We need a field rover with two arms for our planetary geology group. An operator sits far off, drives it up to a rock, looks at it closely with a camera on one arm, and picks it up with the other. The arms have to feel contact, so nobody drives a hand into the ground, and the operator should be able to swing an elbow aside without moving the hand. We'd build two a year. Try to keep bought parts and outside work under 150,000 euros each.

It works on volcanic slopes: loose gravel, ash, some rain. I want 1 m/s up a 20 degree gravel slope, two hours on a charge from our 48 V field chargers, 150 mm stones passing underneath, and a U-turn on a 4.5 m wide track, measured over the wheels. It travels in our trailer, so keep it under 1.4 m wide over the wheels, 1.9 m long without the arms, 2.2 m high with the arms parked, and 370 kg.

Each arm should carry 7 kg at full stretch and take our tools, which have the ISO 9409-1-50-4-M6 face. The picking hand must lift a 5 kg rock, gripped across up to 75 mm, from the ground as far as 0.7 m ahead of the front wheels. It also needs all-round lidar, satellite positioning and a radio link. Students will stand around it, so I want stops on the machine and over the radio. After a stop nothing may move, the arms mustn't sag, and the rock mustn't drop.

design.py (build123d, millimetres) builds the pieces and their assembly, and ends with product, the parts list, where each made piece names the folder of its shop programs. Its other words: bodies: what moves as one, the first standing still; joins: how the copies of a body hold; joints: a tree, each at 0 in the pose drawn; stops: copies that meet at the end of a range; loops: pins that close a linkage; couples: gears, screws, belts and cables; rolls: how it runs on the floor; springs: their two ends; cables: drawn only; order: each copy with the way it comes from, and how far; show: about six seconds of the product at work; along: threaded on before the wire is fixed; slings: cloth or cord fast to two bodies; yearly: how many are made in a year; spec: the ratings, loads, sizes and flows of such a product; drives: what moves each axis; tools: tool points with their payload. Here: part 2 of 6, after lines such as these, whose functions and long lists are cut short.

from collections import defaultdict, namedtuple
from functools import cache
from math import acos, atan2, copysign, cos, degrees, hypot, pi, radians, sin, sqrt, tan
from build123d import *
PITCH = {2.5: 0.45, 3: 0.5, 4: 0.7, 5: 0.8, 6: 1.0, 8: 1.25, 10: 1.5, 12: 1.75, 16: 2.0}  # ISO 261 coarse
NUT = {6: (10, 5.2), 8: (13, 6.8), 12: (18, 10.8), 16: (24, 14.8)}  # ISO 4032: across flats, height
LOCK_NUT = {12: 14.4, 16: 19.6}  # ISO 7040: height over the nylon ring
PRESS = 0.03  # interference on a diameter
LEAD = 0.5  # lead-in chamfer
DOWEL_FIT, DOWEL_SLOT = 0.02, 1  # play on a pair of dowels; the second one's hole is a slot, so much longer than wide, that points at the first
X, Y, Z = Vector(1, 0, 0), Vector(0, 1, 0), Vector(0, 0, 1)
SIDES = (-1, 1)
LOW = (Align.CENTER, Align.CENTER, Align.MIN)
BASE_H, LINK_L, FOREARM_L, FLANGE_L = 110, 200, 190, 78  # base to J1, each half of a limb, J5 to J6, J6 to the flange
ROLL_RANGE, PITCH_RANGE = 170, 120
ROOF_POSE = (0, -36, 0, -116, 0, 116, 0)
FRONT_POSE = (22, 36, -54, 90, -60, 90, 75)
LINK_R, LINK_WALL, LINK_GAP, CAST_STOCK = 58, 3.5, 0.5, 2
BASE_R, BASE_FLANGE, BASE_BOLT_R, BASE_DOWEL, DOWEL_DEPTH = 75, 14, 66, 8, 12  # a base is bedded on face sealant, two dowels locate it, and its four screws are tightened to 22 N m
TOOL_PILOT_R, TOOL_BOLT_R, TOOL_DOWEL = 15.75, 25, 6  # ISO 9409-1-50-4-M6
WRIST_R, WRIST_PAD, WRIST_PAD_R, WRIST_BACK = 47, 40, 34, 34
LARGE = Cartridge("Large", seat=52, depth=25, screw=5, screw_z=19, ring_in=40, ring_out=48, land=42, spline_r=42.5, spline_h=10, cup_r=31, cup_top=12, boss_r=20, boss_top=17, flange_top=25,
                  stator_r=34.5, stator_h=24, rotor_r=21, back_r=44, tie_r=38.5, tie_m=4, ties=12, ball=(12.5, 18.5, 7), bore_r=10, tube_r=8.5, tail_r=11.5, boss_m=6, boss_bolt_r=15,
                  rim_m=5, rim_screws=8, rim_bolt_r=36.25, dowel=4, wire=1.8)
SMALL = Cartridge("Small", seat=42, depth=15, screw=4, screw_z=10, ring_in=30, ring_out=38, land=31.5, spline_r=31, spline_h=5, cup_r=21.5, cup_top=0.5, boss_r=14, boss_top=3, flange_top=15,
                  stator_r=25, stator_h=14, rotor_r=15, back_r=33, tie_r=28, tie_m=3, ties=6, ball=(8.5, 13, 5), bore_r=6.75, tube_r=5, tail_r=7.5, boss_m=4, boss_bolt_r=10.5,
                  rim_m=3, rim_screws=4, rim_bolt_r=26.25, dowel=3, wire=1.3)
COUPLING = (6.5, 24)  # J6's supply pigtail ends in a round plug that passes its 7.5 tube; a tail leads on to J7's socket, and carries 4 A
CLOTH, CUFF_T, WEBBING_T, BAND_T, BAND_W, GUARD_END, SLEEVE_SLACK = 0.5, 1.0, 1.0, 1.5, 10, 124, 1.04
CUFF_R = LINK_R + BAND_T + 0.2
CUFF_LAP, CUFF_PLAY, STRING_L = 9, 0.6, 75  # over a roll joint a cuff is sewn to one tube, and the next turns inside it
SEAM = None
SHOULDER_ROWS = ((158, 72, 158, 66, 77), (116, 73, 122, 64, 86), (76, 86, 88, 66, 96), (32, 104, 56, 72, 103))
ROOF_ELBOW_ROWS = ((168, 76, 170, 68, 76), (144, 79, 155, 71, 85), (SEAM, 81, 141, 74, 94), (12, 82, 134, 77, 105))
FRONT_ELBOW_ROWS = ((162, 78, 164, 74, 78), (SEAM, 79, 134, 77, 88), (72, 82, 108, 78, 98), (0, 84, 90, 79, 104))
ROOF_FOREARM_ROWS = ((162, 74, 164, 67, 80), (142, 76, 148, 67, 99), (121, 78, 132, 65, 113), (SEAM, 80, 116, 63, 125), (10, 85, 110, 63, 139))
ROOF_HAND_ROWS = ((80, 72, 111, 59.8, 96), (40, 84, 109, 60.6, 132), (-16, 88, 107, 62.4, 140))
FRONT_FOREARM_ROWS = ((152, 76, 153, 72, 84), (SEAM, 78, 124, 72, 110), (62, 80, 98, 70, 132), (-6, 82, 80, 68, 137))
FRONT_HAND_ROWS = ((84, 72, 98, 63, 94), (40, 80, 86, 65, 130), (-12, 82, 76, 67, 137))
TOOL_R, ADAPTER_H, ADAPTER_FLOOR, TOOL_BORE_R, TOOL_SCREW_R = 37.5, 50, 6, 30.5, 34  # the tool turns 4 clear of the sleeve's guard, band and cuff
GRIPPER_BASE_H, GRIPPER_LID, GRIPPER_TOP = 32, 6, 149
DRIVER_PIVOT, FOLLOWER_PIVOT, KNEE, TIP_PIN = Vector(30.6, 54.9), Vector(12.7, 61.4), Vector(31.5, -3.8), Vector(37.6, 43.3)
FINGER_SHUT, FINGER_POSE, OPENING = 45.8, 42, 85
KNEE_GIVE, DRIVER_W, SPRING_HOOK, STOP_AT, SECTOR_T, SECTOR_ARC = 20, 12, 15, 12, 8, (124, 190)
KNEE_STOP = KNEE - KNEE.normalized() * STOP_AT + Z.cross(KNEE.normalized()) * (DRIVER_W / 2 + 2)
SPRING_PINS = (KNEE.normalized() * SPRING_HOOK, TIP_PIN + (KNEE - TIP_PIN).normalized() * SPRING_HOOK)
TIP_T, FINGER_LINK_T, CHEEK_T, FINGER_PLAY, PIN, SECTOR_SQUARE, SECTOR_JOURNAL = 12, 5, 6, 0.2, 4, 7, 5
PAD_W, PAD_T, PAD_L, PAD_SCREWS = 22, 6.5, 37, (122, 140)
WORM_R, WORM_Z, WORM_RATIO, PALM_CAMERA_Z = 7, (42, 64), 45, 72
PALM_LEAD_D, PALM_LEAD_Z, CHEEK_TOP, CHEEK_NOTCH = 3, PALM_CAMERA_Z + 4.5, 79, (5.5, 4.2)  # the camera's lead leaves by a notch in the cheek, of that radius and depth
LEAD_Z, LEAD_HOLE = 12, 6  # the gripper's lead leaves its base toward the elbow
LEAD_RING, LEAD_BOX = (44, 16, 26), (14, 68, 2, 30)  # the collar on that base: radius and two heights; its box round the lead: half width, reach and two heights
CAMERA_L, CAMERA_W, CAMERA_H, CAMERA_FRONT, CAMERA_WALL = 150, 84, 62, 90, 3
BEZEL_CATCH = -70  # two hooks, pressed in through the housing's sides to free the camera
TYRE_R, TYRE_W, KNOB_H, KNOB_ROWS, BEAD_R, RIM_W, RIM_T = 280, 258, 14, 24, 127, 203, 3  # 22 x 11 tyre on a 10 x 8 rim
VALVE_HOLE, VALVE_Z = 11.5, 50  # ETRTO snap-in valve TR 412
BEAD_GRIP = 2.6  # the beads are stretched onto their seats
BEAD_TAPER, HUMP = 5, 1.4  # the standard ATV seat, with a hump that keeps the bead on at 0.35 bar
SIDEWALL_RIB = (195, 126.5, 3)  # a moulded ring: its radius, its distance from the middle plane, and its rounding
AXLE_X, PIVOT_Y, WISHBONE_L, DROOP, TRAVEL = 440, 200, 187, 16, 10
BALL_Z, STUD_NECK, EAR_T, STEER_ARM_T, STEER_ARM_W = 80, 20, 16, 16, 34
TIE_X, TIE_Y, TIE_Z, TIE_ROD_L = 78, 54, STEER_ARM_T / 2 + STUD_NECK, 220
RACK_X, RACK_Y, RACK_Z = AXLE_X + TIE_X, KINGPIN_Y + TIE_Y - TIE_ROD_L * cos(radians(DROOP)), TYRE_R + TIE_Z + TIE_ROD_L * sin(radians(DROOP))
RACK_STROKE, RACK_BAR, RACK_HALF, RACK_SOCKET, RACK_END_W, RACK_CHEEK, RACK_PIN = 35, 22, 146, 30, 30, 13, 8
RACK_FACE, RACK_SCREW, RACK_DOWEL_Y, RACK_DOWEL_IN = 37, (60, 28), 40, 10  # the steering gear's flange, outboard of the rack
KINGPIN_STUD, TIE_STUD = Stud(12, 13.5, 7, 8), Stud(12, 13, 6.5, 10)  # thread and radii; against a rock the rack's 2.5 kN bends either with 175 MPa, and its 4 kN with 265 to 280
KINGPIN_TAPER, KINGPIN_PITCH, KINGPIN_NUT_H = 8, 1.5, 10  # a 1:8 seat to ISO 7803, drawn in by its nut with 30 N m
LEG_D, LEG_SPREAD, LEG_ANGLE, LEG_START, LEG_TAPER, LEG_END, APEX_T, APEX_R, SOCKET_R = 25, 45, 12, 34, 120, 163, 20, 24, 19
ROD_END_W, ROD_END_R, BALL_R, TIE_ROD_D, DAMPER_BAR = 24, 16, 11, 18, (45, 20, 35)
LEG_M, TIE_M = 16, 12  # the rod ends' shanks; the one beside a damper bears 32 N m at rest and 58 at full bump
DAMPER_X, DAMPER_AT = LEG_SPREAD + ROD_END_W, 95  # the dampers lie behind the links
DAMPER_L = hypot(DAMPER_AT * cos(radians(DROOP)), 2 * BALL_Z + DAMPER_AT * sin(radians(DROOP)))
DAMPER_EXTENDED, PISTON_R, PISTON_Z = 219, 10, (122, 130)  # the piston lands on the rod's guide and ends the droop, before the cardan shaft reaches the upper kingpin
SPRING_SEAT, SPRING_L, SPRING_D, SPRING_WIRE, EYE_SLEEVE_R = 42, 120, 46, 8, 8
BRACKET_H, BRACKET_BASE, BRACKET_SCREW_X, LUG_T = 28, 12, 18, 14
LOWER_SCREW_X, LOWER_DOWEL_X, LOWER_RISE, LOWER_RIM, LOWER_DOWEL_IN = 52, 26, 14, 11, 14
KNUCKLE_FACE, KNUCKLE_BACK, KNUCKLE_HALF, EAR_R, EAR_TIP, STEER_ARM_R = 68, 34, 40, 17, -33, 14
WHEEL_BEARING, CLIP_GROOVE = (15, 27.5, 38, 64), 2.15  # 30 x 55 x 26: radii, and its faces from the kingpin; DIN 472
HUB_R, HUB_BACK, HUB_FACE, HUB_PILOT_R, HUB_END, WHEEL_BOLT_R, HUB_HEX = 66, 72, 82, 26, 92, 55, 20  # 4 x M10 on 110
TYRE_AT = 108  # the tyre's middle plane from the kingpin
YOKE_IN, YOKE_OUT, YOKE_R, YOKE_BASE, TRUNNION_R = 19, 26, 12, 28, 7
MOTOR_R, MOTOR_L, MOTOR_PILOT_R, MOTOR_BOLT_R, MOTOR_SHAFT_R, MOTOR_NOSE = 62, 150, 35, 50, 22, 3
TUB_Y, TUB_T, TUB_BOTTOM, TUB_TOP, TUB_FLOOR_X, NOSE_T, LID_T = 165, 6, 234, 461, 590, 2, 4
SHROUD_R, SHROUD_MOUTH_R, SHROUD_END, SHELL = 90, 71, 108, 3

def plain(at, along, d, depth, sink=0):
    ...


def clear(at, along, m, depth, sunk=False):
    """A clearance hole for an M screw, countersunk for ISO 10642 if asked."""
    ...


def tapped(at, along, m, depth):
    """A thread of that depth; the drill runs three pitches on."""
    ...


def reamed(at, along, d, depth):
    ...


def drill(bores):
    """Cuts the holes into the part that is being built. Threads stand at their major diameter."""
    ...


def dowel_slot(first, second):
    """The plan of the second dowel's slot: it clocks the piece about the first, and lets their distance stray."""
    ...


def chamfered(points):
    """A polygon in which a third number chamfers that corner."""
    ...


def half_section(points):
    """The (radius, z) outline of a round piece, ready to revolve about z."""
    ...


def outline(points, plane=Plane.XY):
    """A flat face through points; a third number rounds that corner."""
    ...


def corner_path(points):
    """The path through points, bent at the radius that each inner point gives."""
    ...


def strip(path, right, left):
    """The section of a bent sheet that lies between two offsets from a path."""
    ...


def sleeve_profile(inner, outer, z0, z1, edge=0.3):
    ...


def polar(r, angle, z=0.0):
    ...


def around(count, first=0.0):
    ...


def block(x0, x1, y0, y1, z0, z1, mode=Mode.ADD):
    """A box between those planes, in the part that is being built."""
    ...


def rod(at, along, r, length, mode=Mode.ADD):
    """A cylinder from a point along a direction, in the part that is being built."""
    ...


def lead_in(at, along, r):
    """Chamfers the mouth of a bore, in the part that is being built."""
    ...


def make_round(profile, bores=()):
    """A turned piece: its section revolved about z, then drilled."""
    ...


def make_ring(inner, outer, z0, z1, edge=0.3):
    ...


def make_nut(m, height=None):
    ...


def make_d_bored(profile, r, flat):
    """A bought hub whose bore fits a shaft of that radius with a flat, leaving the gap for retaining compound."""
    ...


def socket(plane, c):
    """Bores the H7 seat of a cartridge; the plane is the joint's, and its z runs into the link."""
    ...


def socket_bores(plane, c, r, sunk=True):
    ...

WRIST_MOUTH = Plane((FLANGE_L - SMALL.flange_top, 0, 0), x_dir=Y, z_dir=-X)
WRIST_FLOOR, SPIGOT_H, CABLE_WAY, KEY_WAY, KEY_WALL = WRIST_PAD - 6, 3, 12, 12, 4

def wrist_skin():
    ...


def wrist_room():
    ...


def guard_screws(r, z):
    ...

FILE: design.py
def wrist_bores():
    bolts = [clear(polar(TOOL_BOLT_R, a, WRIST_PAD), -Z, 6, 8) for a in around(4, 45)]
    guard = [tapped(WRIST_MOUTH.from_local_coords(at), direction(Location(WRIST_MOUTH), way), 4, WRIST_R - SMALL.seat + 1.5)._replace(depth=9) for at, way in guard_screws(WRIST_R, SMALL.screw_z)]
    pad = [reamed((TOOL_BOLT_R, 0, WRIST_PAD), -Z, TOOL_DOWEL + 0.05, 8), plain((0, 0, WRIST_PAD + SPIGOT_H), -Z, CABLE_WAY, 11, CABLE_WAY + 2)]
    return socket_bores(WRIST_MOUTH, SMALL, WRIST_R) + bolts + pad + guard


def wrist_key_ways():
    """Through the far pad, where plugs close them; they end as the screws' seats."""
    return [plain(polar(TOOL_BOLT_R, a, -WRIST_PAD), Z, KEY_WAY, WRIST_PAD + WRIST_FLOOR) for a in around(4, 45)]


def make_key_way_plug():
    """z = 0 is the pad's face; its shank is squeezed in the hole."""
    r = KEY_WAY / 2 + 0.1
    return make_round([(0, -1.5), (r + 1.5, -1.5, 0.5), (r + 1.5, 0), (r, 0), (r, KEY_WALL, LEAD), (r - 2, KEY_WALL), (r - 2, 0), (0, 0)])


def make_coupling(plug):
    """The half of the wrist lead's in-line connector that lies toward -z (the plug, on J6's pigtail) or +z."""
    d, length = COUPLING
    nose = [(d / 2, 0), (d / 2 - 1, 0), (d / 2 - 1, 5), (0, 5)]
    end = length / 2 * (-1 if plug else 1)
    return make_round([(0, end), (d / 2, end, 1), *nose])


def make_wrist():
    with BuildPart() as part:
        add(wrist_skin())
        rod((0, 0, WRIST_PAD), Z, TOOL_PILOT_R - 0.02, SPIGOT_H)
        add(wrist_room(), mode=Mode.SUBTRACT)
        socket(WRIST_MOUTH, SMALL)
        for b in wrist_key_ways():
            rod(b.at, b.along, b.d / 2, b.depth, Mode.SUBTRACT)
        drill(wrist_bores())
    return part.part


BASE_MOUTH = Plane((0, 0, BASE_H), z_dir=-Z)


def base_profile():
    seat, top, floor = LARGE.seat, BASE_H - LINK_GAP, BASE_H - LARGE.depth
    return [(LINK_R - 3.5, 0, LEAD), (BASE_R, 0, LEAD), (BASE_R, BASE_FLANGE, LEAD), (LINK_R, BASE_FLANGE), (LINK_R, top, LEAD), (seat, top, LEAD), (seat, floor), (seat - 2, floor),
            (seat - 2, floor - 3), (LINK_R - 3.5, floor - 8)]


def base_dowels():
    return [polar(BASE_BOLT_R, a) for a in around(2)]


def base_locators():
    return [reamed(at, Z, BASE_DOWEL + DOWEL_FIT, BASE_FLANGE + 1) for at in base_dowels()]


def base_bores():
    return [clear(polar(BASE_BOLT_R, a, BASE_FLANGE), -Z, 8, BASE_FLANGE + 0.5) for a in around(4, 45)] + socket_bores(BASE_MOUTH, LARGE, LINK_R)


def make_arm_base():
    with BuildPart() as part:
        revolve(half_section(base_profile()), Axis.Z)
        drill(base_bores() + base_locators()[:1])
        extrude(dowel_slot(*base_locators()), BASE_FLANGE, Z, mode=Mode.SUBTRACT)
    return part.part


GUARD_WALL = 3


def make_guard():
    """Keeps the sleeve off the turning flange. z = 0 is the plane of J7."""
    seat, end, foot = WRIST_R + 0.3, GUARD_END - WRIST_MOUTH.origin.X, -SMALL.depth
    with BuildPart() as part:
        revolve(half_section([(seat, foot), (seat + GUARD_WALL, foot), (seat + GUARD_WALL, end - 30), (LINK_R, end - 16), (LINK_R, end, 1), (LINK_R - GUARD_WALL, end),
                              (LINK_R - GUARD_WALL, end - 15), (seat, end - 29)]), Axis.Z)
        drill([clear(at, way, 4, GUARD_WALL + 1) for at, way in guard_screws(seat + GUARD_WALL, -SMALL.screw_z)])
    return part.part


# ---------------------------------------------------------------- Pieces: sleeves

# outer, inner, height: the row through the bend. wrap: the radius round which the cloth is drawn at the end of the range.
# uneven: the share by which its gathers differ. lean: how far they slant along the arm
Gaiter = namedtuple("Gaiter", "bend first second lengths outer inner height folds wrap uneven lean")
SHOULDER = Gaiter(abs(ROOF_POSE[1]), SHOULDER_ROWS, SHOULDER_ROWS, (LINK_L, LINK_L), 110, 80, 105, 1, LINK_R + 2, 0.7, 18)
ROOF_ELBOW = Gaiter(abs(ROOF_POSE[3]), ROOF_ELBOW_ROWS, ROOF_ELBOW_ROWS, (LINK_L, LINK_L), 82, 152, 108, 2, LINK_R + 2, 0.2, 0)
FRONT_ELBOW = Gaiter(abs(FRONT_POSE[3]), FRONT_ELBOW_ROWS, FRONT_ELBOW_ROWS, (LINK_L, LINK_L), 86, 115, 105, 3, LINK_R + 2, 0.4, 0)
ROOF_WRIST = Gaiter(abs(ROOF_POSE[5]), ROOF_FOREARM_ROWS, ROOF_HAND_ROWS, (FOREARM_L, GUARD_END + 1), 90, 123, 140, 4, WRIST_R + 6, 0.15, 0)
FRONT_WRIST = Gaiter(abs(FRONT_POSE[5]), FRONT_FOREARM_ROWS, FRONT_HAND_ROWS, (FOREARM_L, GUARD_END + 1), 86, 98, 137, 5, WRIST_R + 6, 0.3, 0)
ROW_STEPS, ROW_POINTS, GATHER_PITCH, CREASE = 6, 16, 7, 68  # no gather is narrower, and no crease turns further
FLAT_SIDE = 0.2  # the share of its swell that a wrist gaiter keeps on the side without a pod


def limb_ways(g):
    """For both limbs of a gaiter: the direction from the joint along the limb, and across it toward the inside of the bend (+y)."""
    half = radians(g.bend / 2)
    return [(Vector(s * cos(half), sin(half)), Vector(-s * sin(half), cos(half))) for s in SIDES]


def rim_turn(g):
    """A panel's two rims are trimmed parallel or square to each other: half the angle between them."""
    return 45 if g.bend > 45 else 0


def cuff_slant(g):
    """Each cuff takes up half of what the bend differs from that."""
    return abs(g.bend / 2 - rim_turn(g))


def gaiter_rows(g):
    """Outer seam point, inner seam point and height, from cuff to cuff."""
    halves, slope = [], tan(radians(cuff_slant(g)))
    for (along, across), rows, length in zip(limb_ways(g), (g.first, g.second), g.lengths):
        rim, drop = length - 1 - BAND_W, 2 * CUFF_R * slope
        cuff = [(length - 1, CUFF_R, length - 1, CUFF_R, CUFF_R), (rim - drop, CUFF_R, rim, CUFF_R, CUFF_R)]
        rows = [(c - (b + d) * slope if a is SEAM else a - drop * max(a, 0) / rim, b, c, d, h) for a, b, c, d, h in rows]
        halves.append([(along * a - across * b, along * c + across * d, h) for a, b, c, d, h in (*cuff, *rows)])
    return [*halves[0], (-Y * g.outer, Y * g.inner, g.height), *halves[1][::-1]]


def gaiter_grid(g, swell=1.0):
    """The inner face of half a gaiter as rows of points: a smooth run through the rows, and slanting folds that die out at the cuffs."""
    rows = [(*a, *b, h) for a, b, h in gaiter_rows(g)]
    rates = [[v - u for u, v in zip(a, b)] for a, b in zip(rows, rows[1:])]
    slopes = [rates[0], *([2 * p * q / (p + q) if p * q > 0 else 0 for p, q in zip(a, b)] for a, b in zip(rates, rates[1:])), rates[-1]]
    slopes[1], slopes[-2] = rates[0], rates[-1]
    count, grid = (len(rows) - 1) * ROW_STEPS, []
    for i in range(count + 1):
        k = min(i // ROW_STEPS, len(rows) - 2)
        t, run = i / ROW_STEPS - k, (i - bend_row(g)) / ROW_STEPS
        r = [(1 + 2 * t) * (1 - t) ** 2 * a + t * (1 - t) ** 2 * p + t * t * (3 - 2 * t) * b + t * t * (t - 1) * q for a, b, p, q in zip(rows[k], rows[k + 1], slopes[k], slopes[k + 1])]
        slack = sin(pi / 2 * min(max(min(i, count - i) / ROW_STEPS - 1, 0), 1)) ** 2
        outer, inner = Vector(*r[:3]), Vector(*r[3:6])
        outer += (outer - inner).normalized() * (2.5 * slack * cos(4.4 * run))
        height, line = CUFF_R + (r[6] - CUFF_R) * swell + 8 * slack * (1 - swell), []
        for n in range(ROW_POINTS + 1):
            turn = pi * n / ROW_POINTS
            fold = 4.5 * sin(4.2 * run + 3.2 * sin(1.5 * turn + g.folds) + g.folds) + 3.5 * sin(2.1 * run - 3.8 * turn + 2 * g.folds) * sin(1.3 * run + turn)
            rise = sin(turn) * (1 + 0.25 * slack * cos(turn) ** 2) if 0 < n < ROW_POINTS else 0
            slant = X * (g.lean * slack * sin(pi * run / (len(g.first) + 1)) * sin(turn) * cos(1.5 * turn + 0.6 * run))
            line.append((outer + inner) / 2 + (outer - inner) / 2 * cos(turn) + slant + Z * ((height + slack * fold * min(1, 1.15 + cos(turn))) * rise))
        grid.append(line)
    return grid


def bend_row(g):
    return (len(g.first) + 2) * ROW_STEPS


def panel_rims(g):
    """The rows at which panels end: the cuffs, and the seams round the tube. The shoulder has its one through the bend."""
    rows = [*g.first, (SEAM if g is SHOULDER else 0,), *g.second[::-1]]
    return [ROW_STEPS * k for k in (1, *(k for k, row in enumerate(rows, 2) if row[0] is SEAM), len(rows) + 2)]


def creased(rings, first=0):
    """A solid through rings of points, creased in diamonds as a slack tube of cloth buckles."""
    facets = [rings[0], rings[-1]]
    for i, (a, b) in enumerate(zip(rings, rings[1:]), first):
        for k in range(len(a)):
            p, q, r, s = a[k - 1], a[k], b[k], b[k - 1]
            facets += [(p, q, r), (p, r, s)] if (i + k + (k > ROW_POINTS)) % 2 else [(p, q, s), (q, r, s)]
    return Solid(Shell([Face(Wire.make_polygon(corners)) for corners in facets]))


def run_length(points):
    return sum((b - a).length for a, b in zip(points, points[1:]))


def cloth_length(g, turn):
    """From cuff to cuff at that angle round the tube from its outer seam: the straight arm, and the way round the joint when it is fully bent away from that side."""
    return SLEEVE_SLACK * (sum(g.lengths) - 2 + radians(PITCH_RANGE) * g.wrap * abs(cos(turn)))


def gather_rise(step, depth, width):
    """The section of a gather: blunt at its crest and in its troughs."""
    nose = min(width / 11, depth / 4)
    return (0, nose, depth - nose, depth, depth - nose, nose)[step]


def gathered(g, swell):
    """The grid with its spare cloth in gathers, one between each two rows: each line from cuff to cuff is pleated outward until it has its length."""
    grid, lines = gaiter_grid(g, swell), []
    for n in range(ROW_POINTS + 1):
        line, turn, gathers = [row[n] for row in grid], pi * n / ROW_POINTS, []
        for i, row in enumerate(grid):
            start, run = i - i % ROW_STEPS, (i - bend_row(g)) // ROW_STEPS + 0.5
            free, along = 0 < start < len(grid) - 1 - ROW_STEPS, (row[-1] - row[0]).cross(Z).normalized()
            width = abs((line[start + ROW_STEPS] - line[start]).dot(along)) if free else 0
            share = min(max(width / GATHER_PITCH - 1, 0), 1) * (1 + g.uneven * cos(2.3 * run + 3 * sin(turn)))
            out, crest = (row[n] - (row[0] + row[-1]) / 2).normalized(), line[min(start + ROW_STEPS // 2, len(line) - 1)]
            room = (abs(crest.X) - 3) / abs(out.X) if g is ROOF_ELBOW and crest.X * out.X < 0 else 64  # up to the gathers of the other limb
            gathers.append((out, i % ROW_STEPS, share, max(room, 0), width))

        def pleated(depth):
            return [p + out * gather_rise(step, min(depth * share, room), width) for p, (out, step, share, room, width) in zip(line, gathers)]

        low, high = 0, 64
        for _ in range(12):
            depth = (low + high) / 2
            low, high = (depth, high) if run_length(pleated(depth)) < cloth_length(g, turn) else (low, depth)
        lines.append(pleated(high))
    return [list(row) for row in zip(*lines)]


def facet_normals(grid, i, n):
    """Of the cloth before and after that point of a row."""
    line = grid[i]
    way = Z if n == 0 else -Z if n == ROW_POINTS else line[n + 1] - line[n - 1]
    return [run.cross(way).normalized() for run in (line[n] - grid[i - 1][n], grid[i + 1][n] - line[n])]


def blunted(grid):
    """Cloth takes no sharp crease: where a gather leans, its corner is eased toward its neighbours."""
    sharp = [(i, n) for i in range(ROW_STEPS, len(grid) - ROW_STEPS) if i % ROW_STEPS for n in range(ROW_POINTS + 1)]
    for _ in range(60):
        sharp = [(i, n) for i, n in sharp if i % ROW_STEPS and Vector.get_angle(*facet_normals(grid, i, n)) > CREASE]
        outs = [(grid[i][n] - (grid[i][0] + grid[i][-1]) / 2).normalized() for i, n in sharp]
        moves = [out * copysign(0.25, out.dot(grid[i - 1][n] + grid[i + 1][n] - grid[i][n] * 2)) for (i, n), out in zip(sharp, outs)]
        for (i, n), move in zip(sharp, moves):
            grid[i][n] += move
        sharp = sorted({(i + k, n) for i, n in sharp for k in (-1, 0, 1)})
    return grid


@cache
def panel_rows(g, swell, side):
    """Inner and outer face of the cloth, from cuff to cuff."""
    grid, rims, rows = blunted(gathered(g, swell)), panel_rims(g), []
    for i, line in enumerate(grid):
        rim = i in rims or not rims[0] < i < rims[-1]
        outside = [p + (p - (line[0] + line[-1]) / 2 if rim else sum(facet_normals(grid, i, n), Vector())).normalized() * CLOTH for n, p in enumerate(line)]
        rows.append([[Vector(p.X, p.Y, side * p.Z).rotate(Axis.Z, -rim_turn(g)) for p in face] for face in (line, outside)])
    return rows


def make_panel(g, section, swell=1.0, side=1):
    """Half of one section of a sleeve, on that side of the inner and the outer seam."""
    first, last = panel_rims(g)[section:section + 2]
    with BuildPart() as part:
        add(creased([inside + outside[::-1] for inside, outside in panel_rows(g, swell, side)[first:last + 1]], first))
    return part.part


def cuff_height(g, turn):
    """At that angle from the inner seam; 0.2 are left for the stitches."""
    return BAND_W - 0.2 + tan(radians(cuff_slant(g))) * (CUFF_R - (CUFF_R + CUFF_T / 2) * cos(turn))


def make_end_cuff(g):
    """The end of a sleeve, round its draw band; +x is the outside of the bend."""
    slant = radians(cuff_slant(g))
    with BuildPart() as part:
        with BuildSketch():
            Circle(CUFF_R + CUFF_T)
            Circle(CUFF_R, mode=Mode.SUBTRACT)
        extrude(amount=cuff_height(g, pi) + 1)
        split(bisect_by=Plane(Z * cuff_height(g, pi / 2), z_dir=(sin(slant), 0, -cos(slant))))
    return part.part


def make_cuff():
    r = CUFF_R + CUFF_T
    return make_round([(r, -CUFF_LAP), (r + CUFF_PLAY + WEBBING_T, -CUFF_LAP), (r + CUFF_PLAY + WEBBING_T, CUFF_LAP), (r + CUFF_PLAY, CUFF_LAP), (r + CUFF_PLAY, 0), (r, -1)])


def make_cord_lock():
    return make_round([(4, 0), (6.5, 0, 1.5), (6.5, 10, 1.5), (4, 10)])


def make_draw_band():
    return make_round([(LINK_R + 0.1, 0), (LINK_R + BAND_T, 0), (LINK_R + BAND_T, BAND_W), (LINK_R + 0.1, BAND_W)])


# ---------------------------------------------------------------- Pieces: tools


def adapter_profile():
    return [(8, -SPIGOT_H), (TOOL_PILOT_R - 0.02, -SPIGOT_H, LEAD), (TOOL_PILOT_R - 0.02, 0), (TOOL_R, 0, 1), (TOOL_R, ADAPTER_H, LEAD), (TOOL_BORE_R, ADAPTER_H, LEAD), (TOOL_BORE_R, ADAPTER_FLOOR), (8, ADAPTER_FLOOR)]


def adapter_bores():
    dowel = reamed((TOOL_BOLT_R, 0, ADAPTER_FLOOR), -Z, TOOL_DOWEL + 0.05, ADAPTER_FLOOR + 1)
    return [clear(polar(TOOL_BOLT_R, a, ADAPTER_FLOOR), -Z, 6, ADAPTER_FLOOR + 0.5) for a in around(4, 45)] + [tapped(polar(TOOL_SCREW_R, a, ADAPTER_H), -Z, 4, 10) for a in around(4, 45)] + [dowel]


CHEEK_X = TIP_T / 2 + FINGER_LINK_T + 2 * FINGER_PLAY
LID_Z = GRIPPER_BASE_H - GRIPPER_LID


def gripper_base_profile():
    return [(TOOL_BORE_R, 0, LEAD), (TOOL_R, 0, LEAD), (TOOL_R, GRIPPER_BASE_H, LEAD), (5, GRIPPER_BASE_H), (5, LID_Z), (TOOL_BORE_R, LID_Z)]


def gripper_base_bores():
    ring = [clear(polar(TOOL_SCREW_R, a, GRIPPER_BASE_H), -Z, 4, GRIPPER_BASE_H + 0.5) for a in around(4, 45)]
    cheeks = [clear((s * (CHEEK_X + CHEEK_T / 2), y, LID_Z), Z, 3, GRIPPER_LID + 0.5) for s in SIDES for y in (-20, 20)]
    return ring + cheeks + [clear((0, 12 * s, GRIPPER_BASE_H), -Z, 3, GRIPPER_LID + 0.5, sunk=True) for s in SIDES] + [plain((0, -TOOL_R, LEAD_Z), Y, LEAD_HOLE, 8)] + lead_collar_bores(TOOL_R, tapped)


def lead_collar_bores(r, hole):
    return [hole(at, way, 4, 9) for at, way in guard_screws(r, sum(LEAD_RING[1:]) / 2)]


def make_lead_collar():
    """A ring on the gripper's base; its box takes the pull and the bending off the lead."""
    (r, z0, z1), (half, reach, low, high) = LEAD_RING, LEAD_BOX
    with BuildPart() as part:
        block(-half, half, -reach, 0, low, high)
        fillet(part.edges().filter_by(Axis.Y), 3)
        rod((0, 0, z0), Z, r, z1 - z0)
        rod((0, 0, 0), Z, TOOL_R + 0.2, high, Mode.SUBTRACT)
        block(SHELL - half, half - SHELL, SHELL - reach, 0, low + SHELL, high - SHELL, Mode.SUBTRACT)
        drill([plain((0, -reach, LEAD_Z), Y, 5, SHELL + 1)] + lead_collar_bores(r, clear))
    return part.part


def gripper_motor_bores():
    return [tapped((0, 12 * s, LID_Z), -Z, 3, 6) for s in SIDES]


def make_gripper_motor():
    return make_round([(0, LID_Z - 24), (17, LID_Z - 24, 1), (17, LID_Z), (3.1, LID_Z), (3.1, LID_Z - 18), (0, LID_Z - 18)], gripper_motor_bores())


def make_gripper_shaft():
    with BuildPart() as part:
        rod((0, 0, LID_Z - 17.9), Z, 3, WORM_Z[1] - 2 - LID_Z + 17.9)
        block(2.5, 3, -3, 3, WORM_Z[0] - 1, WORM_Z[1], Mode.SUBTRACT)
    return part.part


def make_worm():
    return make_d_bored(sleeve_profile(1, WORM_R, *WORM_Z), 3, 2.5)


SECTOR_R = DRIVER_PIVOT.X - WORM_R - 0.2


def fan_shape(r, start, end):
    return Face(Wire([Edge.make_line((0, 0), polar(r, start)), Edge.make_three_point_arc(polar(r, start), polar(r, (start + end) / 2), polar(r, end)), Edge.make_line(polar(r, end), (0, 0))]))


def make_sector():
    """A worm wheel sector with its square hubs and journals; the finger's plane is xy."""
    with BuildPart() as part:
        extrude(fan_shape(SECTOR_R, *SECTOR_ARC), SECTOR_T / 2, both=True)
        Cylinder(8, TIP_T + 2 * FINGER_PLAY)
        Box(SECTOR_SQUARE, SECTOR_SQUARE, 2 * (CHEEK_X - FINGER_PLAY))
        Cylinder(SECTOR_JOURNAL / 2, 2 * (CHEEK_X + CHEEK_T))
    return part.part


def make_gear_cover():
    """Half of the greased case round the worm and the sectors, in the fingers' plane"""
    camera, top = PALM_CAMERA_Z - 5.2, WORM_Z[1] + 0.5
    half = [(22, GRIPPER_BASE_H), (41.5, 49, 8), (41.5, 60, 8), (19, 79, 3), (5.2, 73), (5.2, camera)]
    sweep = Pos(DRIVER_PIVOT) * fan_shape(SECTOR_R + 0.5, SECTOR_ARC[0] - 2, SECTOR_ARC[1] + FINGER_SHUT + 2)
    with BuildPart() as part:
        rod((0, WORM_Z[0] - 3, 0), Y, WORM_R + 1.9, camera - WORM_Z[0] + 3)
        split(bisect_by=Plane.XY)
        extrude(outline(half + [(-p[0], *p[1:]) for p in half[::-1]]), TIP_T / 2)
        extrude([sweep, sweep.mirror(Plane.YZ)], SECTOR_T / 2 + 0.3, both=True, mode=Mode.SUBTRACT)
        for s in SIDES:
            rod((s * DRIVER_PIVOT.X, DRIVER_PIVOT.Y, 0), Z, 8.2, TIP_T, Mode.SUBTRACT)
        rod((0, WORM_Z[0] - 1, 0), Y, WORM_R + 0.4, top - WORM_Z[0] + 1, Mode.SUBTRACT)
        block(-2 * WORM_R, 2 * WORM_R, WORM_Z[0] - 1, top, 0, SECTOR_T / 2 + 0.3, Mode.SUBTRACT)
        rod((0, GRIPPER_BASE_H, 0), Y, 3.3, WORM_Z[0] - GRIPPER_BASE_H, Mode.SUBTRACT)
    return part.part


def bar(a, b, width):
    """A link's outline between two eyes, in the sketch that is being built."""
    SlotCenterPoint((a + b) / 2, b, width)


def pin_hole(at, tight):
    return reamed(at + Z * FINGER_LINK_T, -Z, PIN - 0.02 if tight else PIN + 0.05, FINGER_LINK_T + 1)


def driver_bores():
    return [pin_hole(KNEE, False), pin_hole(SPRING_PINS[0], True)]


def make_driver():
    with BuildPart() as part:
        with BuildSketch():
            Circle(8)
            bar(Vector(0, 0), KNEE, DRIVER_W)
            Rectangle(SECTOR_SQUARE + 0.1, SECTOR_SQUARE + 0.1, mode=Mode.SUBTRACT)
        extrude(amount=FINGER_LINK_T)
        drill(driver_bores())
    return part.part


def coupler_bores():
    return [pin_hole(at, True) for at in (KNEE, TIP_PIN, SPRING_PINS[1], KNEE_STOP)]


def make_coupler():
    """From the knee to the fingertip; its heel carries the stop pin."""
    with BuildPart() as part:
        with BuildSketch() as plan:
            add(outline([tuple(p)[:2] for p in (KNEE, TIP_PIN, KNEE_STOP)]))
            offset(amount=4.5)
        extrude(plan.sketch, FINGER_LINK_T)
        drill(coupler_bores())
    return part.part


def make_knee_spring():
    start, end = SPRING_PINS
    way = (end - start).normalized()
    with BuildPart() as part:
        rod(start + way * 2.3, way, 2.5, (end - start).length - 4.6)
        rod(start + way * 2.9, way, 2, (end - start).length - 5.8, Mode.SUBTRACT)
        with BuildSketch(), Locations(start, end):
            Circle(PIN / 2 + 0.6)
            Circle(PIN / 2, mode=Mode.SUBTRACT)
        extrude(amount=0.3, both=True)
    return part.part


def follower_bores():
    return [pin_hole(at, False) for at in (Vector(0, 0), TIP_PIN)]


def make_follower():
    with BuildPart() as part:
        with BuildSketch():
            bar(Vector(0, 0), TIP_PIN, 10)
        extrude(amount=FINGER_LINK_T)
        drill(follower_bores())
    return part.part


PAD_BACK = OPENING / 2 + PAD_T


def fingertip_bores():
    pins = [reamed(pivot + TIP_PIN + Z * TIP_T / 2, -Z, d, TIP_T + 1) for pivot, d in ((DRIVER_PIVOT, PIN + 0.05), (FOLLOWER_PIVOT, PIN - 0.02))]
    return pins + [clear((PAD_BACK + 6, z, 0), -X, 3, 6.5) for z in PAD_SCREWS]


def make_fingertip():
    with BuildPart() as part:
        with BuildSketch(Plane.XY.offset(-TIP_T / 2)) as blade:
            bar(DRIVER_PIVOT + TIP_PIN, FOLLOWER_PIVOT + TIP_PIN, 11)
            add(outline([(PAD_BACK, 105), (70, 101), (PAD_BACK + 6, 117, 6), (PAD_BACK + 6, GRIPPER_TOP - 2, 3), (PAD_BACK, GRIPPER_TOP - 2)]))
            fillet(blade.vertices().sort_by_distance((PAD_BACK, 110))[0], 2.5)  # the cutter's radius under the pad
        extrude(amount=TIP_T)
        drill(fingertip_bores())
    return part.part


def pad_bores():
    return [tapped((PAD_BACK, z, 0), -X, 3, 4.5)._replace(depth=4.8) for z in PAD_SCREWS]


def make_pad():
    with BuildPart() as part:
        block(OPENING / 2, PAD_BACK, GRIPPER_TOP - PAD_L, GRIPPER_TOP, -PAD_W / 2, PAD_W / 2)
        fillet(part.edges().filter_by(Axis.X).group_by(Axis.Y)[-1], 4)
        drill(pad_bores())
    return part.part


def cheek_bores():
    journals = [reamed((s * DRIVER_PIVOT.X, DRIVER_PIVOT.Y, CHEEK_T), -Z, SECTOR_JOURNAL + 0.05, CHEEK_T + 1) for s in SIDES]
    pins = [reamed((s * FOLLOWER_PIVOT.X, FOLLOWER_PIVOT.Y, CHEEK_T), -Z, PIN - 0.02, CHEEK_T + 1) for s in SIDES]
    return [clear((0, PALM_CAMERA_Z, CHEEK_T), -Z, 3, CHEEK_T + 0.5)] + journals + pins + [tapped((y, GRIPPER_BASE_H, CHEEK_T / 2), Y, 3, 7) for y in (-20, 20)]


def make_cheek():
    half = [(29, GRIPPER_BASE_H), (39, 50, 8), (38, 62, 7), (10, CHEEK_TOP, 8)]
    r, depth = CHEEK_NOTCH
    with BuildPart() as part:
        extrude(outline(half + [(-p[0], *p[1:]) for p in half[::-1]]), CHEEK_T)
        rod((0, CHEEK_TOP - depth + r, 0), Z, r, CHEEK_T, Mode.SUBTRACT)
        drill(cheek_bores())
    return part.part


def palm_camera_bores():
    return [tapped((s * CHEEK_X, 0, PALM_CAMERA_Z), -X * s, 3, 5) for s in SIDES]


def make_palm_camera():
    with BuildPart() as part:
        block(-CHEEK_X, CHEEK_X, -5, 5, PALM_CAMERA_Z - 5, PALM_CAMERA_Z + 6)
        rod((0, 0, PALM_CAMERA_Z + 6), Z, 4, 3)
        drill(palm_camera_bores())
    return part.part


def camera_housing_bores():
    return [clear(polar(TOOL_SCREW_R, a, CAMERA_WALL), -Z, 4, 4) for a in around(4, 45)] + [clear((x, 0, 0), Z, 3, 4) for x in (-62, -46)]


def make_camera_housing():
    """Open toward -x, where the camera looks."""
    with BuildPart() as part:
        with BuildSketch(Plane.YZ.offset(-CAMERA_FRONT)), Locations((0, CAMERA_H / 2)):
            RectangleRounded(CAMERA_W, CAMERA_H, 8)
        extrude(amount=CAMERA_L)
        with BuildSketch(Plane.YZ.offset(-CAMERA_FRONT)), Locations((0, CAMERA_H / 2)):
            RectangleRounded(CAMERA_W - 2 * CAMERA_WALL, CAMERA_H - 2 * CAMERA_WALL, 5)
        extrude(amount=CAMERA_L - CAMERA_WALL, mode=Mode.SUBTRACT)
        block(BEZEL_CATCH - 0.2, BEZEL_CATCH + 6, -CAMERA_W, CAMERA_W, CAMERA_H / 2 - 6, CAMERA_H / 2 + 6, Mode.SUBTRACT)
        key_ways = [plain(polar(TOOL_SCREW_R, a, CAMERA_H), -Z, 8, 4) for a in around(4, 45)]
        drill(camera_housing_bores() + key_ways + [plain((CAMERA_L - CAMERA_FRONT, 20, 25), -X, 9, 4)])
    return part.part

def make_camera_bezel():
    with BuildPart() as part:
        with BuildSketch(Plane.YZ.offset(-CAMERA_FRONT)), Locations((0, CAMERA_H / 2)):
            RectangleRounded(CAMERA_W, CAMERA_H, 8)
        extrude(amount=-8)
        with BuildSketch(Plane.YZ.offset(-CAMERA_FRONT - 8)), Locations((0, CAMERA_H / 2)):
            RectangleRounded(CAMERA_W - 10, CAMERA_H - 10, 4)
        extrude(amount=5, mode=Mode.SUBTRACT)
        rod((-CAMERA_FRONT, 0, 25), -X, 17, 8, Mode.SUBTRACT)
        side = CAMERA_W / 2 - CAMERA_WALL - 0.3
        with BuildSketch(Plane.YZ.offset(-CAMERA_FRONT)), Locations((0, CAMERA_H / 2)):  # the spigot
            RectangleRounded(2 * side, CAMERA_H - CAMERA_W + 2 * side, 4.7)
            RectangleRounded(2 * side - 3, CAMERA_H - CAMERA_W + 2 * side - 3, 3.2, mode=Mode.SUBTRACT)
        extrude(amount=3)
        hook = [(-CAMERA_FRONT, side - 1.5), (BEZEL_CATCH + 4, side - 1.5), (BEZEL_CATCH + 4, side - 0.3), (BEZEL_CATCH + 0.8, side + 1.1), (BEZEL_CATCH, side + 1.1), (BEZEL_CATCH, side), (-CAMERA_FRONT, side)]
        for s in SIDES:
            extrude(outline([(x, s * y) for x, y in hook], Plane.XY.offset(CAMERA_H / 2)), 5, both=True)
    return part.part


def camera_bores():
    return [tapped((x, 0, CAMERA_WALL), Z, 3, 6) for x in (-62, -46)]


def make_camera():
    with BuildPart() as part:
        block(-68, 10, -18, 18, CAMERA_WALL, 47)
        rod((-68, 0, 25), -X, 16, 24)
        drill(camera_bores())
    return part.part


# ---------------------------------------------------------------- Pieces: wheels


def rim_wall(depth):
    """The inner face of a spun half from its middle out, (radius, z); depth is that of the bead's back from the disc's joint."""
    seat, fall = BEAD_R - RIM_T, tan(radians(BEAD_TAPER))
    return [(HUB_PILOT_R + 0.1, RIM_T), (104, RIM_T, 12), (110, depth - 44, 8), (seat + HUMP, depth - 23, 5), (seat - 17 * fall, depth - 17, 8), (seat + RIM_T * fall, depth + RIM_T, 6), (140, depth + RIM_T)]


RIM_DEPTHS = {"outer": TYRE_AT + RIM_W / 2 - HUB_FACE - RIM_T, "inner": HUB_FACE + RIM_T - TYRE_AT + RIM_W / 2}


def rim_path(half):
    return corner_path(rim_wall(RIM_DEPTHS[half]))


def rim_bores():
    return [clear(polar(WHEEL_BOLT_R, a, RIM_T), -Z, 10, RIM_T + 0.5) for a in around(4, 45)]


def valve_seat():
    """On the outer half's inner face; z points into the tyre."""
    a, b = (Vector(r, 0, z) for r, z, _ in rim_wall(RIM_DEPTHS["outer"])[1:3])
    return Plane(a + (b - a) * ((VALVE_Z - a.Z) / (b - a).Z), x_dir=Y, z_dir=Y.cross(b - a))


def valve_bores():
    return [plain(valve_seat().from_local_coords((0, 0, RIM_T)), -valve_seat().z_dir, VALVE_HOLE, RIM_T + 1)]


def make_valve():
    """With its core and cap."""
    neck = VALVE_HOLE / 2
    return make_round([(0, -28), (4.5, -28, 1), (4.5, -18), (neck + 1, -2), (neck + 1, -0.3), (neck, 0), (neck, RIM_T), (9.5, RIM_T), (9.5, RIM_T + 4, 1), (1.5, RIM_T + 4), (1.5, -20), (0, -20)])


def rim_windows():
    with BuildSketch() as windows, PolarLocations(70, 4):
        SlotOverall(62, 36, rotation=90)
    return windows.faces()


def make_rim(half):
    with BuildPart() as part:
        revolve(Plane.XZ * strip(rim_path(half), -RIM_T, 0), Axis.Z)
        extrude(rim_windows(), RIM_T + 1, Z, mode=Mode.SUBTRACT)
        drill(rim_bores() + valve_bores() * (half == "outer"))
    return part.part


def make_tyre():
    """About z. Each chevron row has a wide knob on the crown, and three more to each side."""
    crown, bead, bulge, toe = TYRE_R - KNOB_H, RIM_W / 2, TYRE_W / 2, BEAD_R - BEAD_GRIP
    skin = [(toe, bead - 0.1, 4), (143, bead - 0.1), (186, bulge + 5, 70), (crown - 42, bulge - 5), (crown - 17, bulge - 30), (crown - 6, 66), (crown, 26)]
    room = [(toe - 16 * tan(radians(BEAD_TAPER)), bead - 16), (146, bead - 14), (186, bulge - 10), (crown - 45, bulge - 14), (crown - 22, bulge - 36), (crown - 8, 40)]
    knobs = ((0, crown, 0, 0, 28, 40), (46, crown - 3, 8.5, 4, 28, 27), (83, crown - 11, 18, 9, 29, 24), (111.5, crown - 29.5, 45, 13.5, 31, 24))  # z, radius, lean, lag, length, width
    mirrored = lambda half: [(p[0], -p[1], *p[2:]) for p in half[::-1]]
    with BuildPart() as part:
        revolve(outline(skin + mirrored(skin) + (room + mirrored(room))[::-1], Plane.XZ), Axis.Z)  # the carcass
        add([Pos(0, 0, s * SIDEWALL_RIB[1]) * Solid.make_torus(SIDEWALL_RIB[0], SIDEWALL_RIB[2]) for s in SIDES])
        lugs = []
        for z, r, lean, lag, length, width in knobs:
            for s in SIDES if z else (1,):
                foot, top = (Plane.YZ.offset(h) * Wire.make_polygon(chamfered([(a * (length / 2 + g), b * (width / 2 + g), 6) for a, b in ((1, 1), (-1, 1), (-1, -1), (1, -1))])) for h, g in ((-5, 2.5), (KNOB_H, 0)))
                lug = Pos(r, 0, s * z) * Rot(0, -s * lean, 0) * Solid.make_loft([foot, top], ruled=True)
                lugs += [Rot(0, 0, a + lag) * lug for a in around(KNOB_ROWS)]
        add(lugs)
    return part.part


def hub_profile():
    inner, _, back, front = WHEEL_BEARING
    return [(HUB_HEX / 2 + 0.05, back + 0.2), (inner + 0.005, back + 0.2, LEAD), (inner + 0.005, front), (inner + 4, front), (inner + 4, HUB_BACK), (HUB_R, HUB_BACK, 1), (HUB_R, HUB_FACE, 1),
            (HUB_PILOT_R, HUB_FACE), (HUB_PILOT_R, HUB_END, 1), (HUB_HEX / 2 + 0.05, HUB_END)]


def hub_bores():
    return [tapped(polar(WHEEL_BOLT_R, a, HUB_FACE), -Z, 10, HUB_FACE - HUB_BACK + 3) for a in around(4, 45)]


def make_hub():
    with BuildPart() as part:
        revolve(half_section(hub_profile()), Axis.Z)
        with BuildSketch():
            RegularPolygon(HUB_HEX / 2 + 0.05, 6, major_radius=False)
        extrude(amount=HUB_END, mode=Mode.SUBTRACT)
        drill(hub_bores())
    return part.part


def make_wheel_race(outer):
    inner, outside, back, front = WHEEL_BEARING
    return make_ring(21.05, outside, back, front, LEAD) if outer else make_ring(inner, 21, back, front, LEAD)


def make_wheel_clip():
    _, outside, _, front = WHEEL_BEARING
    with BuildPart() as part:
        rod((0, 0, front), Z, outside + 1.5, 2)
        rod((0, 0, front), Z, outside - 3, 2, Mode.SUBTRACT)
        block(0, 30, -4, 4, front, front + 2, Mode.SUBTRACT)
    return part.part


# ---------------------------------------------------------------- Pieces: suspension and steering

EAR_OUT = BALL_Z - STUD_NECK


def knuckle_plan(with_arm):
    """The knuckle from above: the ears' outline, or that with the steering arm."""
    if with_arm:
        end, back = TIE_X + STEER_ARM_R, KNUCKLE_FACE - STEER_ARM_W
        return outline([(end, KNUCKLE_FACE, STEER_ARM_R), (end, back, STEER_ARM_R), (-KNUCKLE_HALF, back), (-KNUCKLE_HALF, KNUCKLE_FACE, 4)])
    return outline([(KNUCKLE_HALF, KNUCKLE_FACE, 4), (KNUCKLE_HALF, KNUCKLE_BACK), (0, EAR_TIP, EAR_R), (-KNUCKLE_HALF, KNUCKLE_BACK), (-KNUCKLE_HALF, KNUCKLE_FACE, 4)])


def taper_r(depth):
    """The radius of a kingpin's taper, that far into the ear."""
    return KINGPIN_STUD.collar - depth / (2 * KINGPIN_TAPER)


def knuckle_bores():
    """The tapers' pilots, and the tie rod's hole."""
    return [plain((0, 0, s * EAR_OUT), -Z * s, 2 * taper_r(EAR_T) - 0.5, EAR_T + 7) for s in SIDES] + [plain((TIE_X, TIE_Y, STEER_ARM_T / 2), -Z, TIE_STUD.m + 0.2, STEER_ARM_T + 0.5)]


def make_knuckle():
    """The kingpin is z, the wheel lies toward +y. Turned over, it serves the other side."""
    _, outside, back, front = WHEEL_BEARING
    with BuildPart() as part:
        extrude(knuckle_plan(False), EAR_OUT, both=True)
        block(-KNUCKLE_HALF, KNUCKLE_HALF, -30, KNUCKLE_BACK, EAR_T - EAR_OUT, EAR_OUT - EAR_T, Mode.SUBTRACT)
        extrude(knuckle_plan(True), STEER_ARM_T / 2, both=True)
        rod((0, KNUCKLE_BACK, 0), Y, outside - 3, 40, Mode.SUBTRACT)
        rod((0, back, 0), Y, outside - PRESS / 2, 40, Mode.SUBTRACT)
        lead_in((0, KNUCKLE_FACE, 0), -Y, outside - PRESS / 2)
        rod((0, front, 0), Y, outside + 1.5, CLIP_GROOVE, Mode.SUBTRACT)
        drill(knuckle_bores())
        for s in SIDES:
            with Locations(Plane((0, 0, s * EAR_OUT), z_dir=-Z * s)):
                Cone(taper_r(0), taper_r(EAR_T), EAR_T, align=LOW, mode=Mode.SUBTRACT)
    return part.part


def leg_line(s):
    """A wishbone leg in the wishbone's plane: its rod end's centre and its direction."""
    return Vector(s * LEG_SPREAD, 0), polar(1, 90 + s * LEG_ANGLE)


def leg_bores(m=LEG_M):
    return [tapped((0, 0, LEG_START), Z, m, 24)]


def leg_profile():
    return [(0, LEG_START), (LEG_D / 2, LEG_START, 1), (LEG_D / 2, LEG_TAPER), (APEX_T / 2, LEG_END - 6), (APEX_T / 2, LEG_END, 1), (0, LEG_END)]


def make_apex():
    at, way = leg_line(1)
    end, across = at + way * LEG_END, polar(1, LEG_ANGLE)
    corner = end + across * (APEX_T / 2 + 3.5)
    with BuildPart() as part:
        nose = WISHBONE_L + APEX_R
        extrude(outline([(0, end.Y - end.X * tan(radians(LEG_ANGLE))), (corner.X, corner.Y), (APEX_R, nose, APEX_R - 0.5), (-APEX_R, nose, APEX_R - 0.5), (-corner.X, corner.Y)]), APEX_T / 2, both=True)
        rod((0, WISHBONE_L, -APEX_T), Z, SOCKET_R, 2 * APEX_T, Mode.SUBTRACT)
        for s in SIDES:
            lead_in((0, WISHBONE_L, s * APEX_T / 2), Z * -s, SOCKET_R)
    return part.part


def damper_bar_bores():
    legs = [plain(at + way * ((DAMPER_AT - 12) / way.Y - 3), way, LEG_D + 0.2, 31) for at, way in map(leg_line, SIDES)]
    return [tapped((DAMPER_X - ROD_END_W / 2, DAMPER_AT, 0), -X, 12, 18.7)] + legs


def make_damper_bar():
    reach, width, height = DAMPER_BAR
    with BuildPart() as part:
        block(-reach, DAMPER_X - ROD_END_W / 2, DAMPER_AT - width / 2, DAMPER_AT + width / 2, -height / 2, height / 2)
        drill(damper_bar_bores())
    return part.part


def make_rod_end(m):
    """The housing of a rod end for a 12 mm bolt, which lies along x; its shank of that thread lies along z."""
    with BuildPart() as part:
        rod((-6, 0, 0), X, ROD_END_R, 12)
        revolve(half_section([(0, 12), (5.9, 12), (5.9, 16.5), (m / 2, 19), (m / 2, 53), (0, 53)]), Axis.Z)
        Sphere(BALL_R + 0.05, rotation=(0, 90, 0), mode=Mode.SUBTRACT)
    return part.part


def make_rod_end_ball():
    with BuildPart() as part:
        Sphere(BALL_R)
        Cylinder(7.5, ROD_END_W)
        Cylinder(6.02, ROD_END_W, mode=Mode.SUBTRACT)
    return part.part


def make_ball_socket():
    with BuildPart() as part:
        seat, half, top = SOCKET_R + 0.02, APEX_T / 2, KINGPIN_STUD.ball + 3  # the collar takes the wheel's load
        revolve(half_section([(0, -6), (SOCKET_R - 3, -6), (SOCKET_R - 1, -half), (seat, -half), (seat, half), (seat + 2, half), (seat + 2, half + 2), (SOCKET_R - 6, top), (0, top)]), Axis.Z)
        Sphere(KINGPIN_STUD.ball + 0.05, mode=Mode.SUBTRACT)
    return part.part


KINGPIN_END = -STUD_NECK - EAR_T - KINGPIN_NUT_H - KINGPIN_PITCH


def make_kingpin_stud():
    """Points to -z. Its taper ends 1 inside the ear, so that the nut draws it tight."""
    stud, seated = KINGPIN_STUD, EAR_T - 1
    with BuildPart() as part:
        Sphere(stud.ball)
        revolve(half_section([(0, KINGPIN_END), (stud.m / 2, KINGPIN_END, LEAD), (stud.m / 2, -STUD_NECK - seated), (taper_r(seated) + PRESS / 2, -STUD_NECK - seated), (taper_r(-1) + PRESS / 2, 1 - STUD_NECK),
                              (stud.neck, 6 - STUD_NECK), (stud.neck, -5), (0, -5)]), Axis.Z)
    return part.part


def make_kingpin_nut():
    m, flats = KINGPIN_STUD.m, KINGPIN_NUT_H - 3
    with BuildPart() as part:
        add(make_nut(m, flats))
        add(make_round([(m / 2, flats), (0.47 * NUT[m][0], flats), (0.4 * NUT[m][0], KINGPIN_NUT_H), (m / 2, KINGPIN_NUT_H)]))
    return part.part


def make_ball_stud(stud, grip):
    """Points to -z, through an arm of that thickness and its nut. A spanner holds it by two flats on its collar."""
    with BuildPart() as part:
        Sphere(stud.ball)
        end, r = -STUD_NECK - grip - LOCK_NUT[stud.m] - 1.6, stud.m / 2
        revolve(half_section([(0, end), (r, end, LEAD), (r, -STUD_NECK), (stud.collar, -STUD_NECK), (stud.collar, 2 - STUD_NECK), (stud.neck, 5 - STUD_NECK), (stud.neck, -5), (0, -5)]), Axis.Z)
        for s in SIDES:
            block(s * (stud.collar - 1.5), s * stud.collar, -stud.collar, stud.collar, -STUD_NECK, 5 - STUD_NECK, Mode.SUBTRACT)
    return part.part


def make_tie_rod_end():
    """A ball socket with an M12 shank along +x."""
    r = TIE_STUD.ball
    with BuildPart() as part:
        revolve(half_section([(0, -6), (r + 3.5, -6, 1), (r + 3.5, r - 3), (r - 2, r + 3), (0, r + 3)]), Axis.Z)
        rod((r + 1, 0, 0), X, 5.9, 18 - r)
        rod((19, 0, 0), X, 6, 34)
        Sphere(r + 0.05, mode=Mode.SUBTRACT)
    return part.part


def tie_rod_profile():
    return [(0, LEG_START), (TIE_ROD_D / 2, LEG_START, 1), (TIE_ROD_D / 2, TIE_ROD_L - LEG_START, 1), (0, TIE_ROD_L - LEG_START)]


def tie_rod_bores():
    return leg_bores(TIE_M) + [tapped((0, 0, TIE_ROD_L - LEG_START), -Z, TIE_M, 24)]


BRACKET_HALF, BRACKET_BACK = LEG_SPREAD - ROD_END_W / 2, TUB_Y - PIVOT_Y
LUG_X = DAMPER_X + ROD_END_W / 2


def pivot_bores():
    return [tapped((s * BRACKET_HALF, 0, 0), -X * s, 12, 21) for s in SIDES]


def upper_feet():
    return [tapped((x, BRACKET_BACK, 0), Y, 8, 16) for x in (-BRACKET_SCREW_X, BRACKET_SCREW_X, LUG_X + LUG_T / 2)]


def upper_bracket_bores():
    return upper_feet() + pivot_bores() + [plain((LUG_X + LUG_T, 0, 0), -X, 12.1, LUG_T + 0.5)]


def make_upper_bracket():
    """Carries a wishbone's two rod ends on the x axis, and has a lug for the damper's bolt."""
    base = BRACKET_BACK + BRACKET_BASE
    lug = [(LUG_X + LUG_T, BRACKET_BACK), (LUG_X + LUG_T, 14, 3), (LUG_X, 14, 3), (LUG_X, base, 6), (BRACKET_HALF, base, 6)]
    with BuildPart() as part:
        extrude(outline([(-BRACKET_HALF, BRACKET_BACK), *lug, (BRACKET_HALF, 14, 3), (-BRACKET_HALF, 14, 3)]), BRACKET_H / 2, both=True)
        drill(upper_bracket_bores())
    return part.part


def lower_feet():
    return [tapped((s * LOWER_SCREW_X, BRACKET_BACK, LOWER_RISE), Y, 8, BRACKET_BASE + 2 * PITCH[8]) for s in SIDES]


def lower_dowels():
    return [reamed((s * LOWER_DOWEL_X, BRACKET_BACK, LOWER_RISE), Y, 8, LOWER_DOWEL_IN + 1) for s in SIDES]


def lower_bracket_bores():
    return lower_feet() + lower_dowels() + pivot_bores()


def make_lower_bracket():
    """Carries a wishbone's two rod ends on the x axis; its foot spreads behind them."""
    base, reach = BRACKET_BACK + BRACKET_BASE, LOWER_SCREW_X + LOWER_RIM
    half = [(reach, BRACKET_BACK), (reach, base, 3), (BRACKET_HALF, base, 8.5), (BRACKET_HALF, 14, 3)]
    with BuildPart() as part:
        extrude(outline(half + [(-p[0], *p[1:]) for p in half[::-1]], Plane.XY.offset(-BRACKET_H / 2)), BRACKET_H / 2 + LOWER_RISE + LOWER_RIM, Z)
        drill(lower_bracket_bores())
    return part.part


def make_damper(upper):
    """Along z from its lower eye: the cylinder with the upper eye, or the piston rod with the lower."""
    seat, eye = SPRING_D / 2 + 1, DAMPER_L if upper else 0
    top, (under, crown), barrel = SPRING_SEAT + SPRING_L, PISTON_Z, PISTON_R + 0.05
    guide = under - (DAMPER_EXTENDED - DAMPER_L)
    profile = ([(6.05, 76), (14, 76, 1), (14, top), (seat, top), (seat, top + 4), (10, top + 10), (8, DAMPER_L - 9), (0, DAMPER_L - 9), (0, 150), (barrel, 150), (barrel, guide), (6.05, guide)] if upper else
               [(0, 9), (8, 9), (8, SPRING_SEAT - 10), (seat, SPRING_SEAT - 4), (seat, SPRING_SEAT), (14, SPRING_SEAT), (12, 62), (6, 62), (6, under), (PISTON_R, under), (PISTON_R, crown), (0, crown)])
    with BuildPart() as part:
        revolve(half_section(profile), Axis.Z)
        rod((-ROD_END_W / 2 + 0.1, 0, eye), X, 13, ROD_END_W - 0.2)
        rod((-ROD_END_W / 2, 0, eye), X, EYE_SLEEVE_R + 0.03, ROD_END_W, Mode.SUBTRACT)
    return part.part


def make_eye_sleeve():
    """The bolt clamps it, and the damper's eye turns on it."""
    return make_ring(6.05, EYE_SLEEVE_R, -ROD_END_W / 2, ROD_END_W / 2, 0.2)


def make_spring():
    return make_round([(SPRING_D / 2 - SPRING_WIRE, 0), (SPRING_D / 2, 0), (SPRING_D / 2, SPRING_L), (SPRING_D / 2 - SPRING_WIRE, SPRING_L)])


def cardan_fork():
    """The two cheeks of a cardan yoke round a cross; its trunnion lies along x and its base toward +z. Turned round outside, it passes under the kingpin's nut at full droop."""
    blank = YOKE_OUT + 1
    with BuildPart() as part:
        for s in SIDES:
            rod((s * YOKE_IN, 0, 0), X * s, YOKE_R, blank - YOKE_IN)
            block(s * YOKE_IN, s * blank, -YOKE_R + 3, YOKE_R - 3, 0, YOKE_BASE + 5)
        block(-blank, blank, -YOKE_R + 3, YOKE_R - 3, YOKE_BASE, YOKE_BASE + 5)
        rod((-blank, 0, 0), X, TRUNNION_R + 0.03, 2 * blank, Mode.SUBTRACT)
        Cylinder(YOKE_OUT, 4 * YOKE_BASE, rotation=(0, 0, 90), mode=Mode.INTERSECT)
    return part.part


STUB_END = HUB_END + 25


def make_yoke(wheel_side):
    """An end yoke of a cardan shaft, with its hexagon stub along z."""
    with BuildPart() as part:
        add(cardan_fork())
        rod((0, 0, YOKE_BASE + 2), Z, 19, WHEEL_BEARING[2] - YOKE_BASE - 2)
        with BuildSketch(Plane.XY.offset(WHEEL_BEARING[2])):
            RegularPolygon(HUB_HEX / 2, 6, major_radius=False)
        extrude(amount=HUB_END - 2 - WHEEL_BEARING[2] if wheel_side else 28)
        if wheel_side:
            rod((0, 0, HUB_END - 2), Z, 8, STUB_END - HUB_END + 2)
    return part.part


def make_cardan_shaft():
    with BuildPart() as part:
        add([cardan_fork(), Pos(0, 0, WISHBONE_L) * Rot(180, 0, 0) * cardan_fork()])
        start, end = YOKE_BASE + 3, WISHBONE_L - YOKE_BASE - 3
        boot = [(r, 62 + 5 * k) for k, r in enumerate((18, 22, 19, 22, 19, 22, 16))]
        revolve(half_section([(0, start), (18, start), *boot, (16, end), (0, end)]), Axis.Z)
    return part.part


def make_cross():
    with BuildPart() as part:
        Cylinder(TRUNNION_R, 2 * YOKE_OUT)
        Box(20, 17, 20)
        for s in SIDES:
            rod((10 * s, 0, 0), X * s, TRUNNION_R, YOKE_OUT - 10)
    return part.part


def wheel_motor_bores():
    return [tapped(polar(MOTOR_BOLT_R, a), -Z, 8, 14) for a in around(4, 45)]


def make_wheel_motor():
    """Planetary stage, motor, then brake and encoder, behind the mounting face z = 0."""
    return make_round([(0, -MOTOR_L), (42, -MOTOR_L, 3), (42, -122), (55, -122, 2), (55, -66), (MOTOR_R, -66, 2), (MOTOR_R, 0, 1), (MOTOR_PILOT_R - 0.1, 0), (MOTOR_PILOT_R - 0.1, MOTOR_NOSE),
                       (MOTOR_SHAFT_R + 0.05, MOTOR_NOSE), (MOTOR_SHAFT_R + 0.05, -40), (0, -40)], wheel_motor_bores())


def make_wheel_motor_shaft():
    with BuildPart() as part:
        rod((0, 0, -39.9), Z, MOTOR_SHAFT_R, 39.8 + MOTOR_NOSE)
        with BuildSketch(Plane.XY.offset(MOTOR_NOSE)):
            RegularPolygon(HUB_HEX / 2 + 0.03, 6, major_radius=False)
        extrude(amount=-32, mode=Mode.SUBTRACT)
    return part.part


def rack_bores():
    return [tapped((RACK_FACE, y, z), -X, 8, 19) for y, z in square((0, 0), RACK_SCREW)]


def rack_dowels():
    return [reamed((RACK_FACE, s * RACK_DOWEL_Y, 0), -X, 8, RACK_DOWEL_IN + 1) for s in SIDES]


def make_rack_housing():
    """The rack's barrel on its mounting flange, with gear case and motor below."""
    wide, high = RACK_SCREW[0] + 15, RACK_SCREW[1] + 12
    with BuildPart() as part:
        rod((0, -78, 0), Y, 20, 156)
        block(10, RACK_FACE, -wide, wide, -high, high)
        block(-19, RACK_FACE - 1, -70, -25, -103, 0)
        rod((6, -25, -72), Y, 29, 100)
        rod((0, -78, 0), Y, RACK_BAR / 2 + 0.04, 156, Mode.SUBTRACT)
        drill(rack_bores() + rack_dowels())
    return part.part


RACK_PIN_Y = RACK_HALF - RACK_SOCKET / 2


def make_rack_bar():
    r, spigot, shoulder = RACK_BAR / 2, RACK_BAR / 2 - 0.015, RACK_HALF - RACK_SOCKET - 1
    half = [(r, shoulder), (spigot, shoulder), (spigot, RACK_HALF, 1), (0, RACK_HALF)]
    return make_round([(p[0], -p[1], *p[2:]) for p in half[::-1]] + half, [reamed((0, r, s * RACK_PIN_Y), -Y, RACK_PIN, RACK_BAR + 1) for s in SIDES])


def rack_end_bores():
    wide = ROD_END_W / 2 + RACK_CHEEK
    return [plain((wide, RACK_Y, 0), -X, 12.1, RACK_CHEEK + 0.5), tapped((-wide, RACK_Y, 0), X, 12, RACK_CHEEK + 3.5), reamed((0, RACK_HALF - RACK_SOCKET, 0), Y, RACK_BAR, RACK_SOCKET + 1),
            reamed((0, RACK_PIN_Y, RACK_END_W / 2), -Z, RACK_PIN, RACK_END_W + 1)]
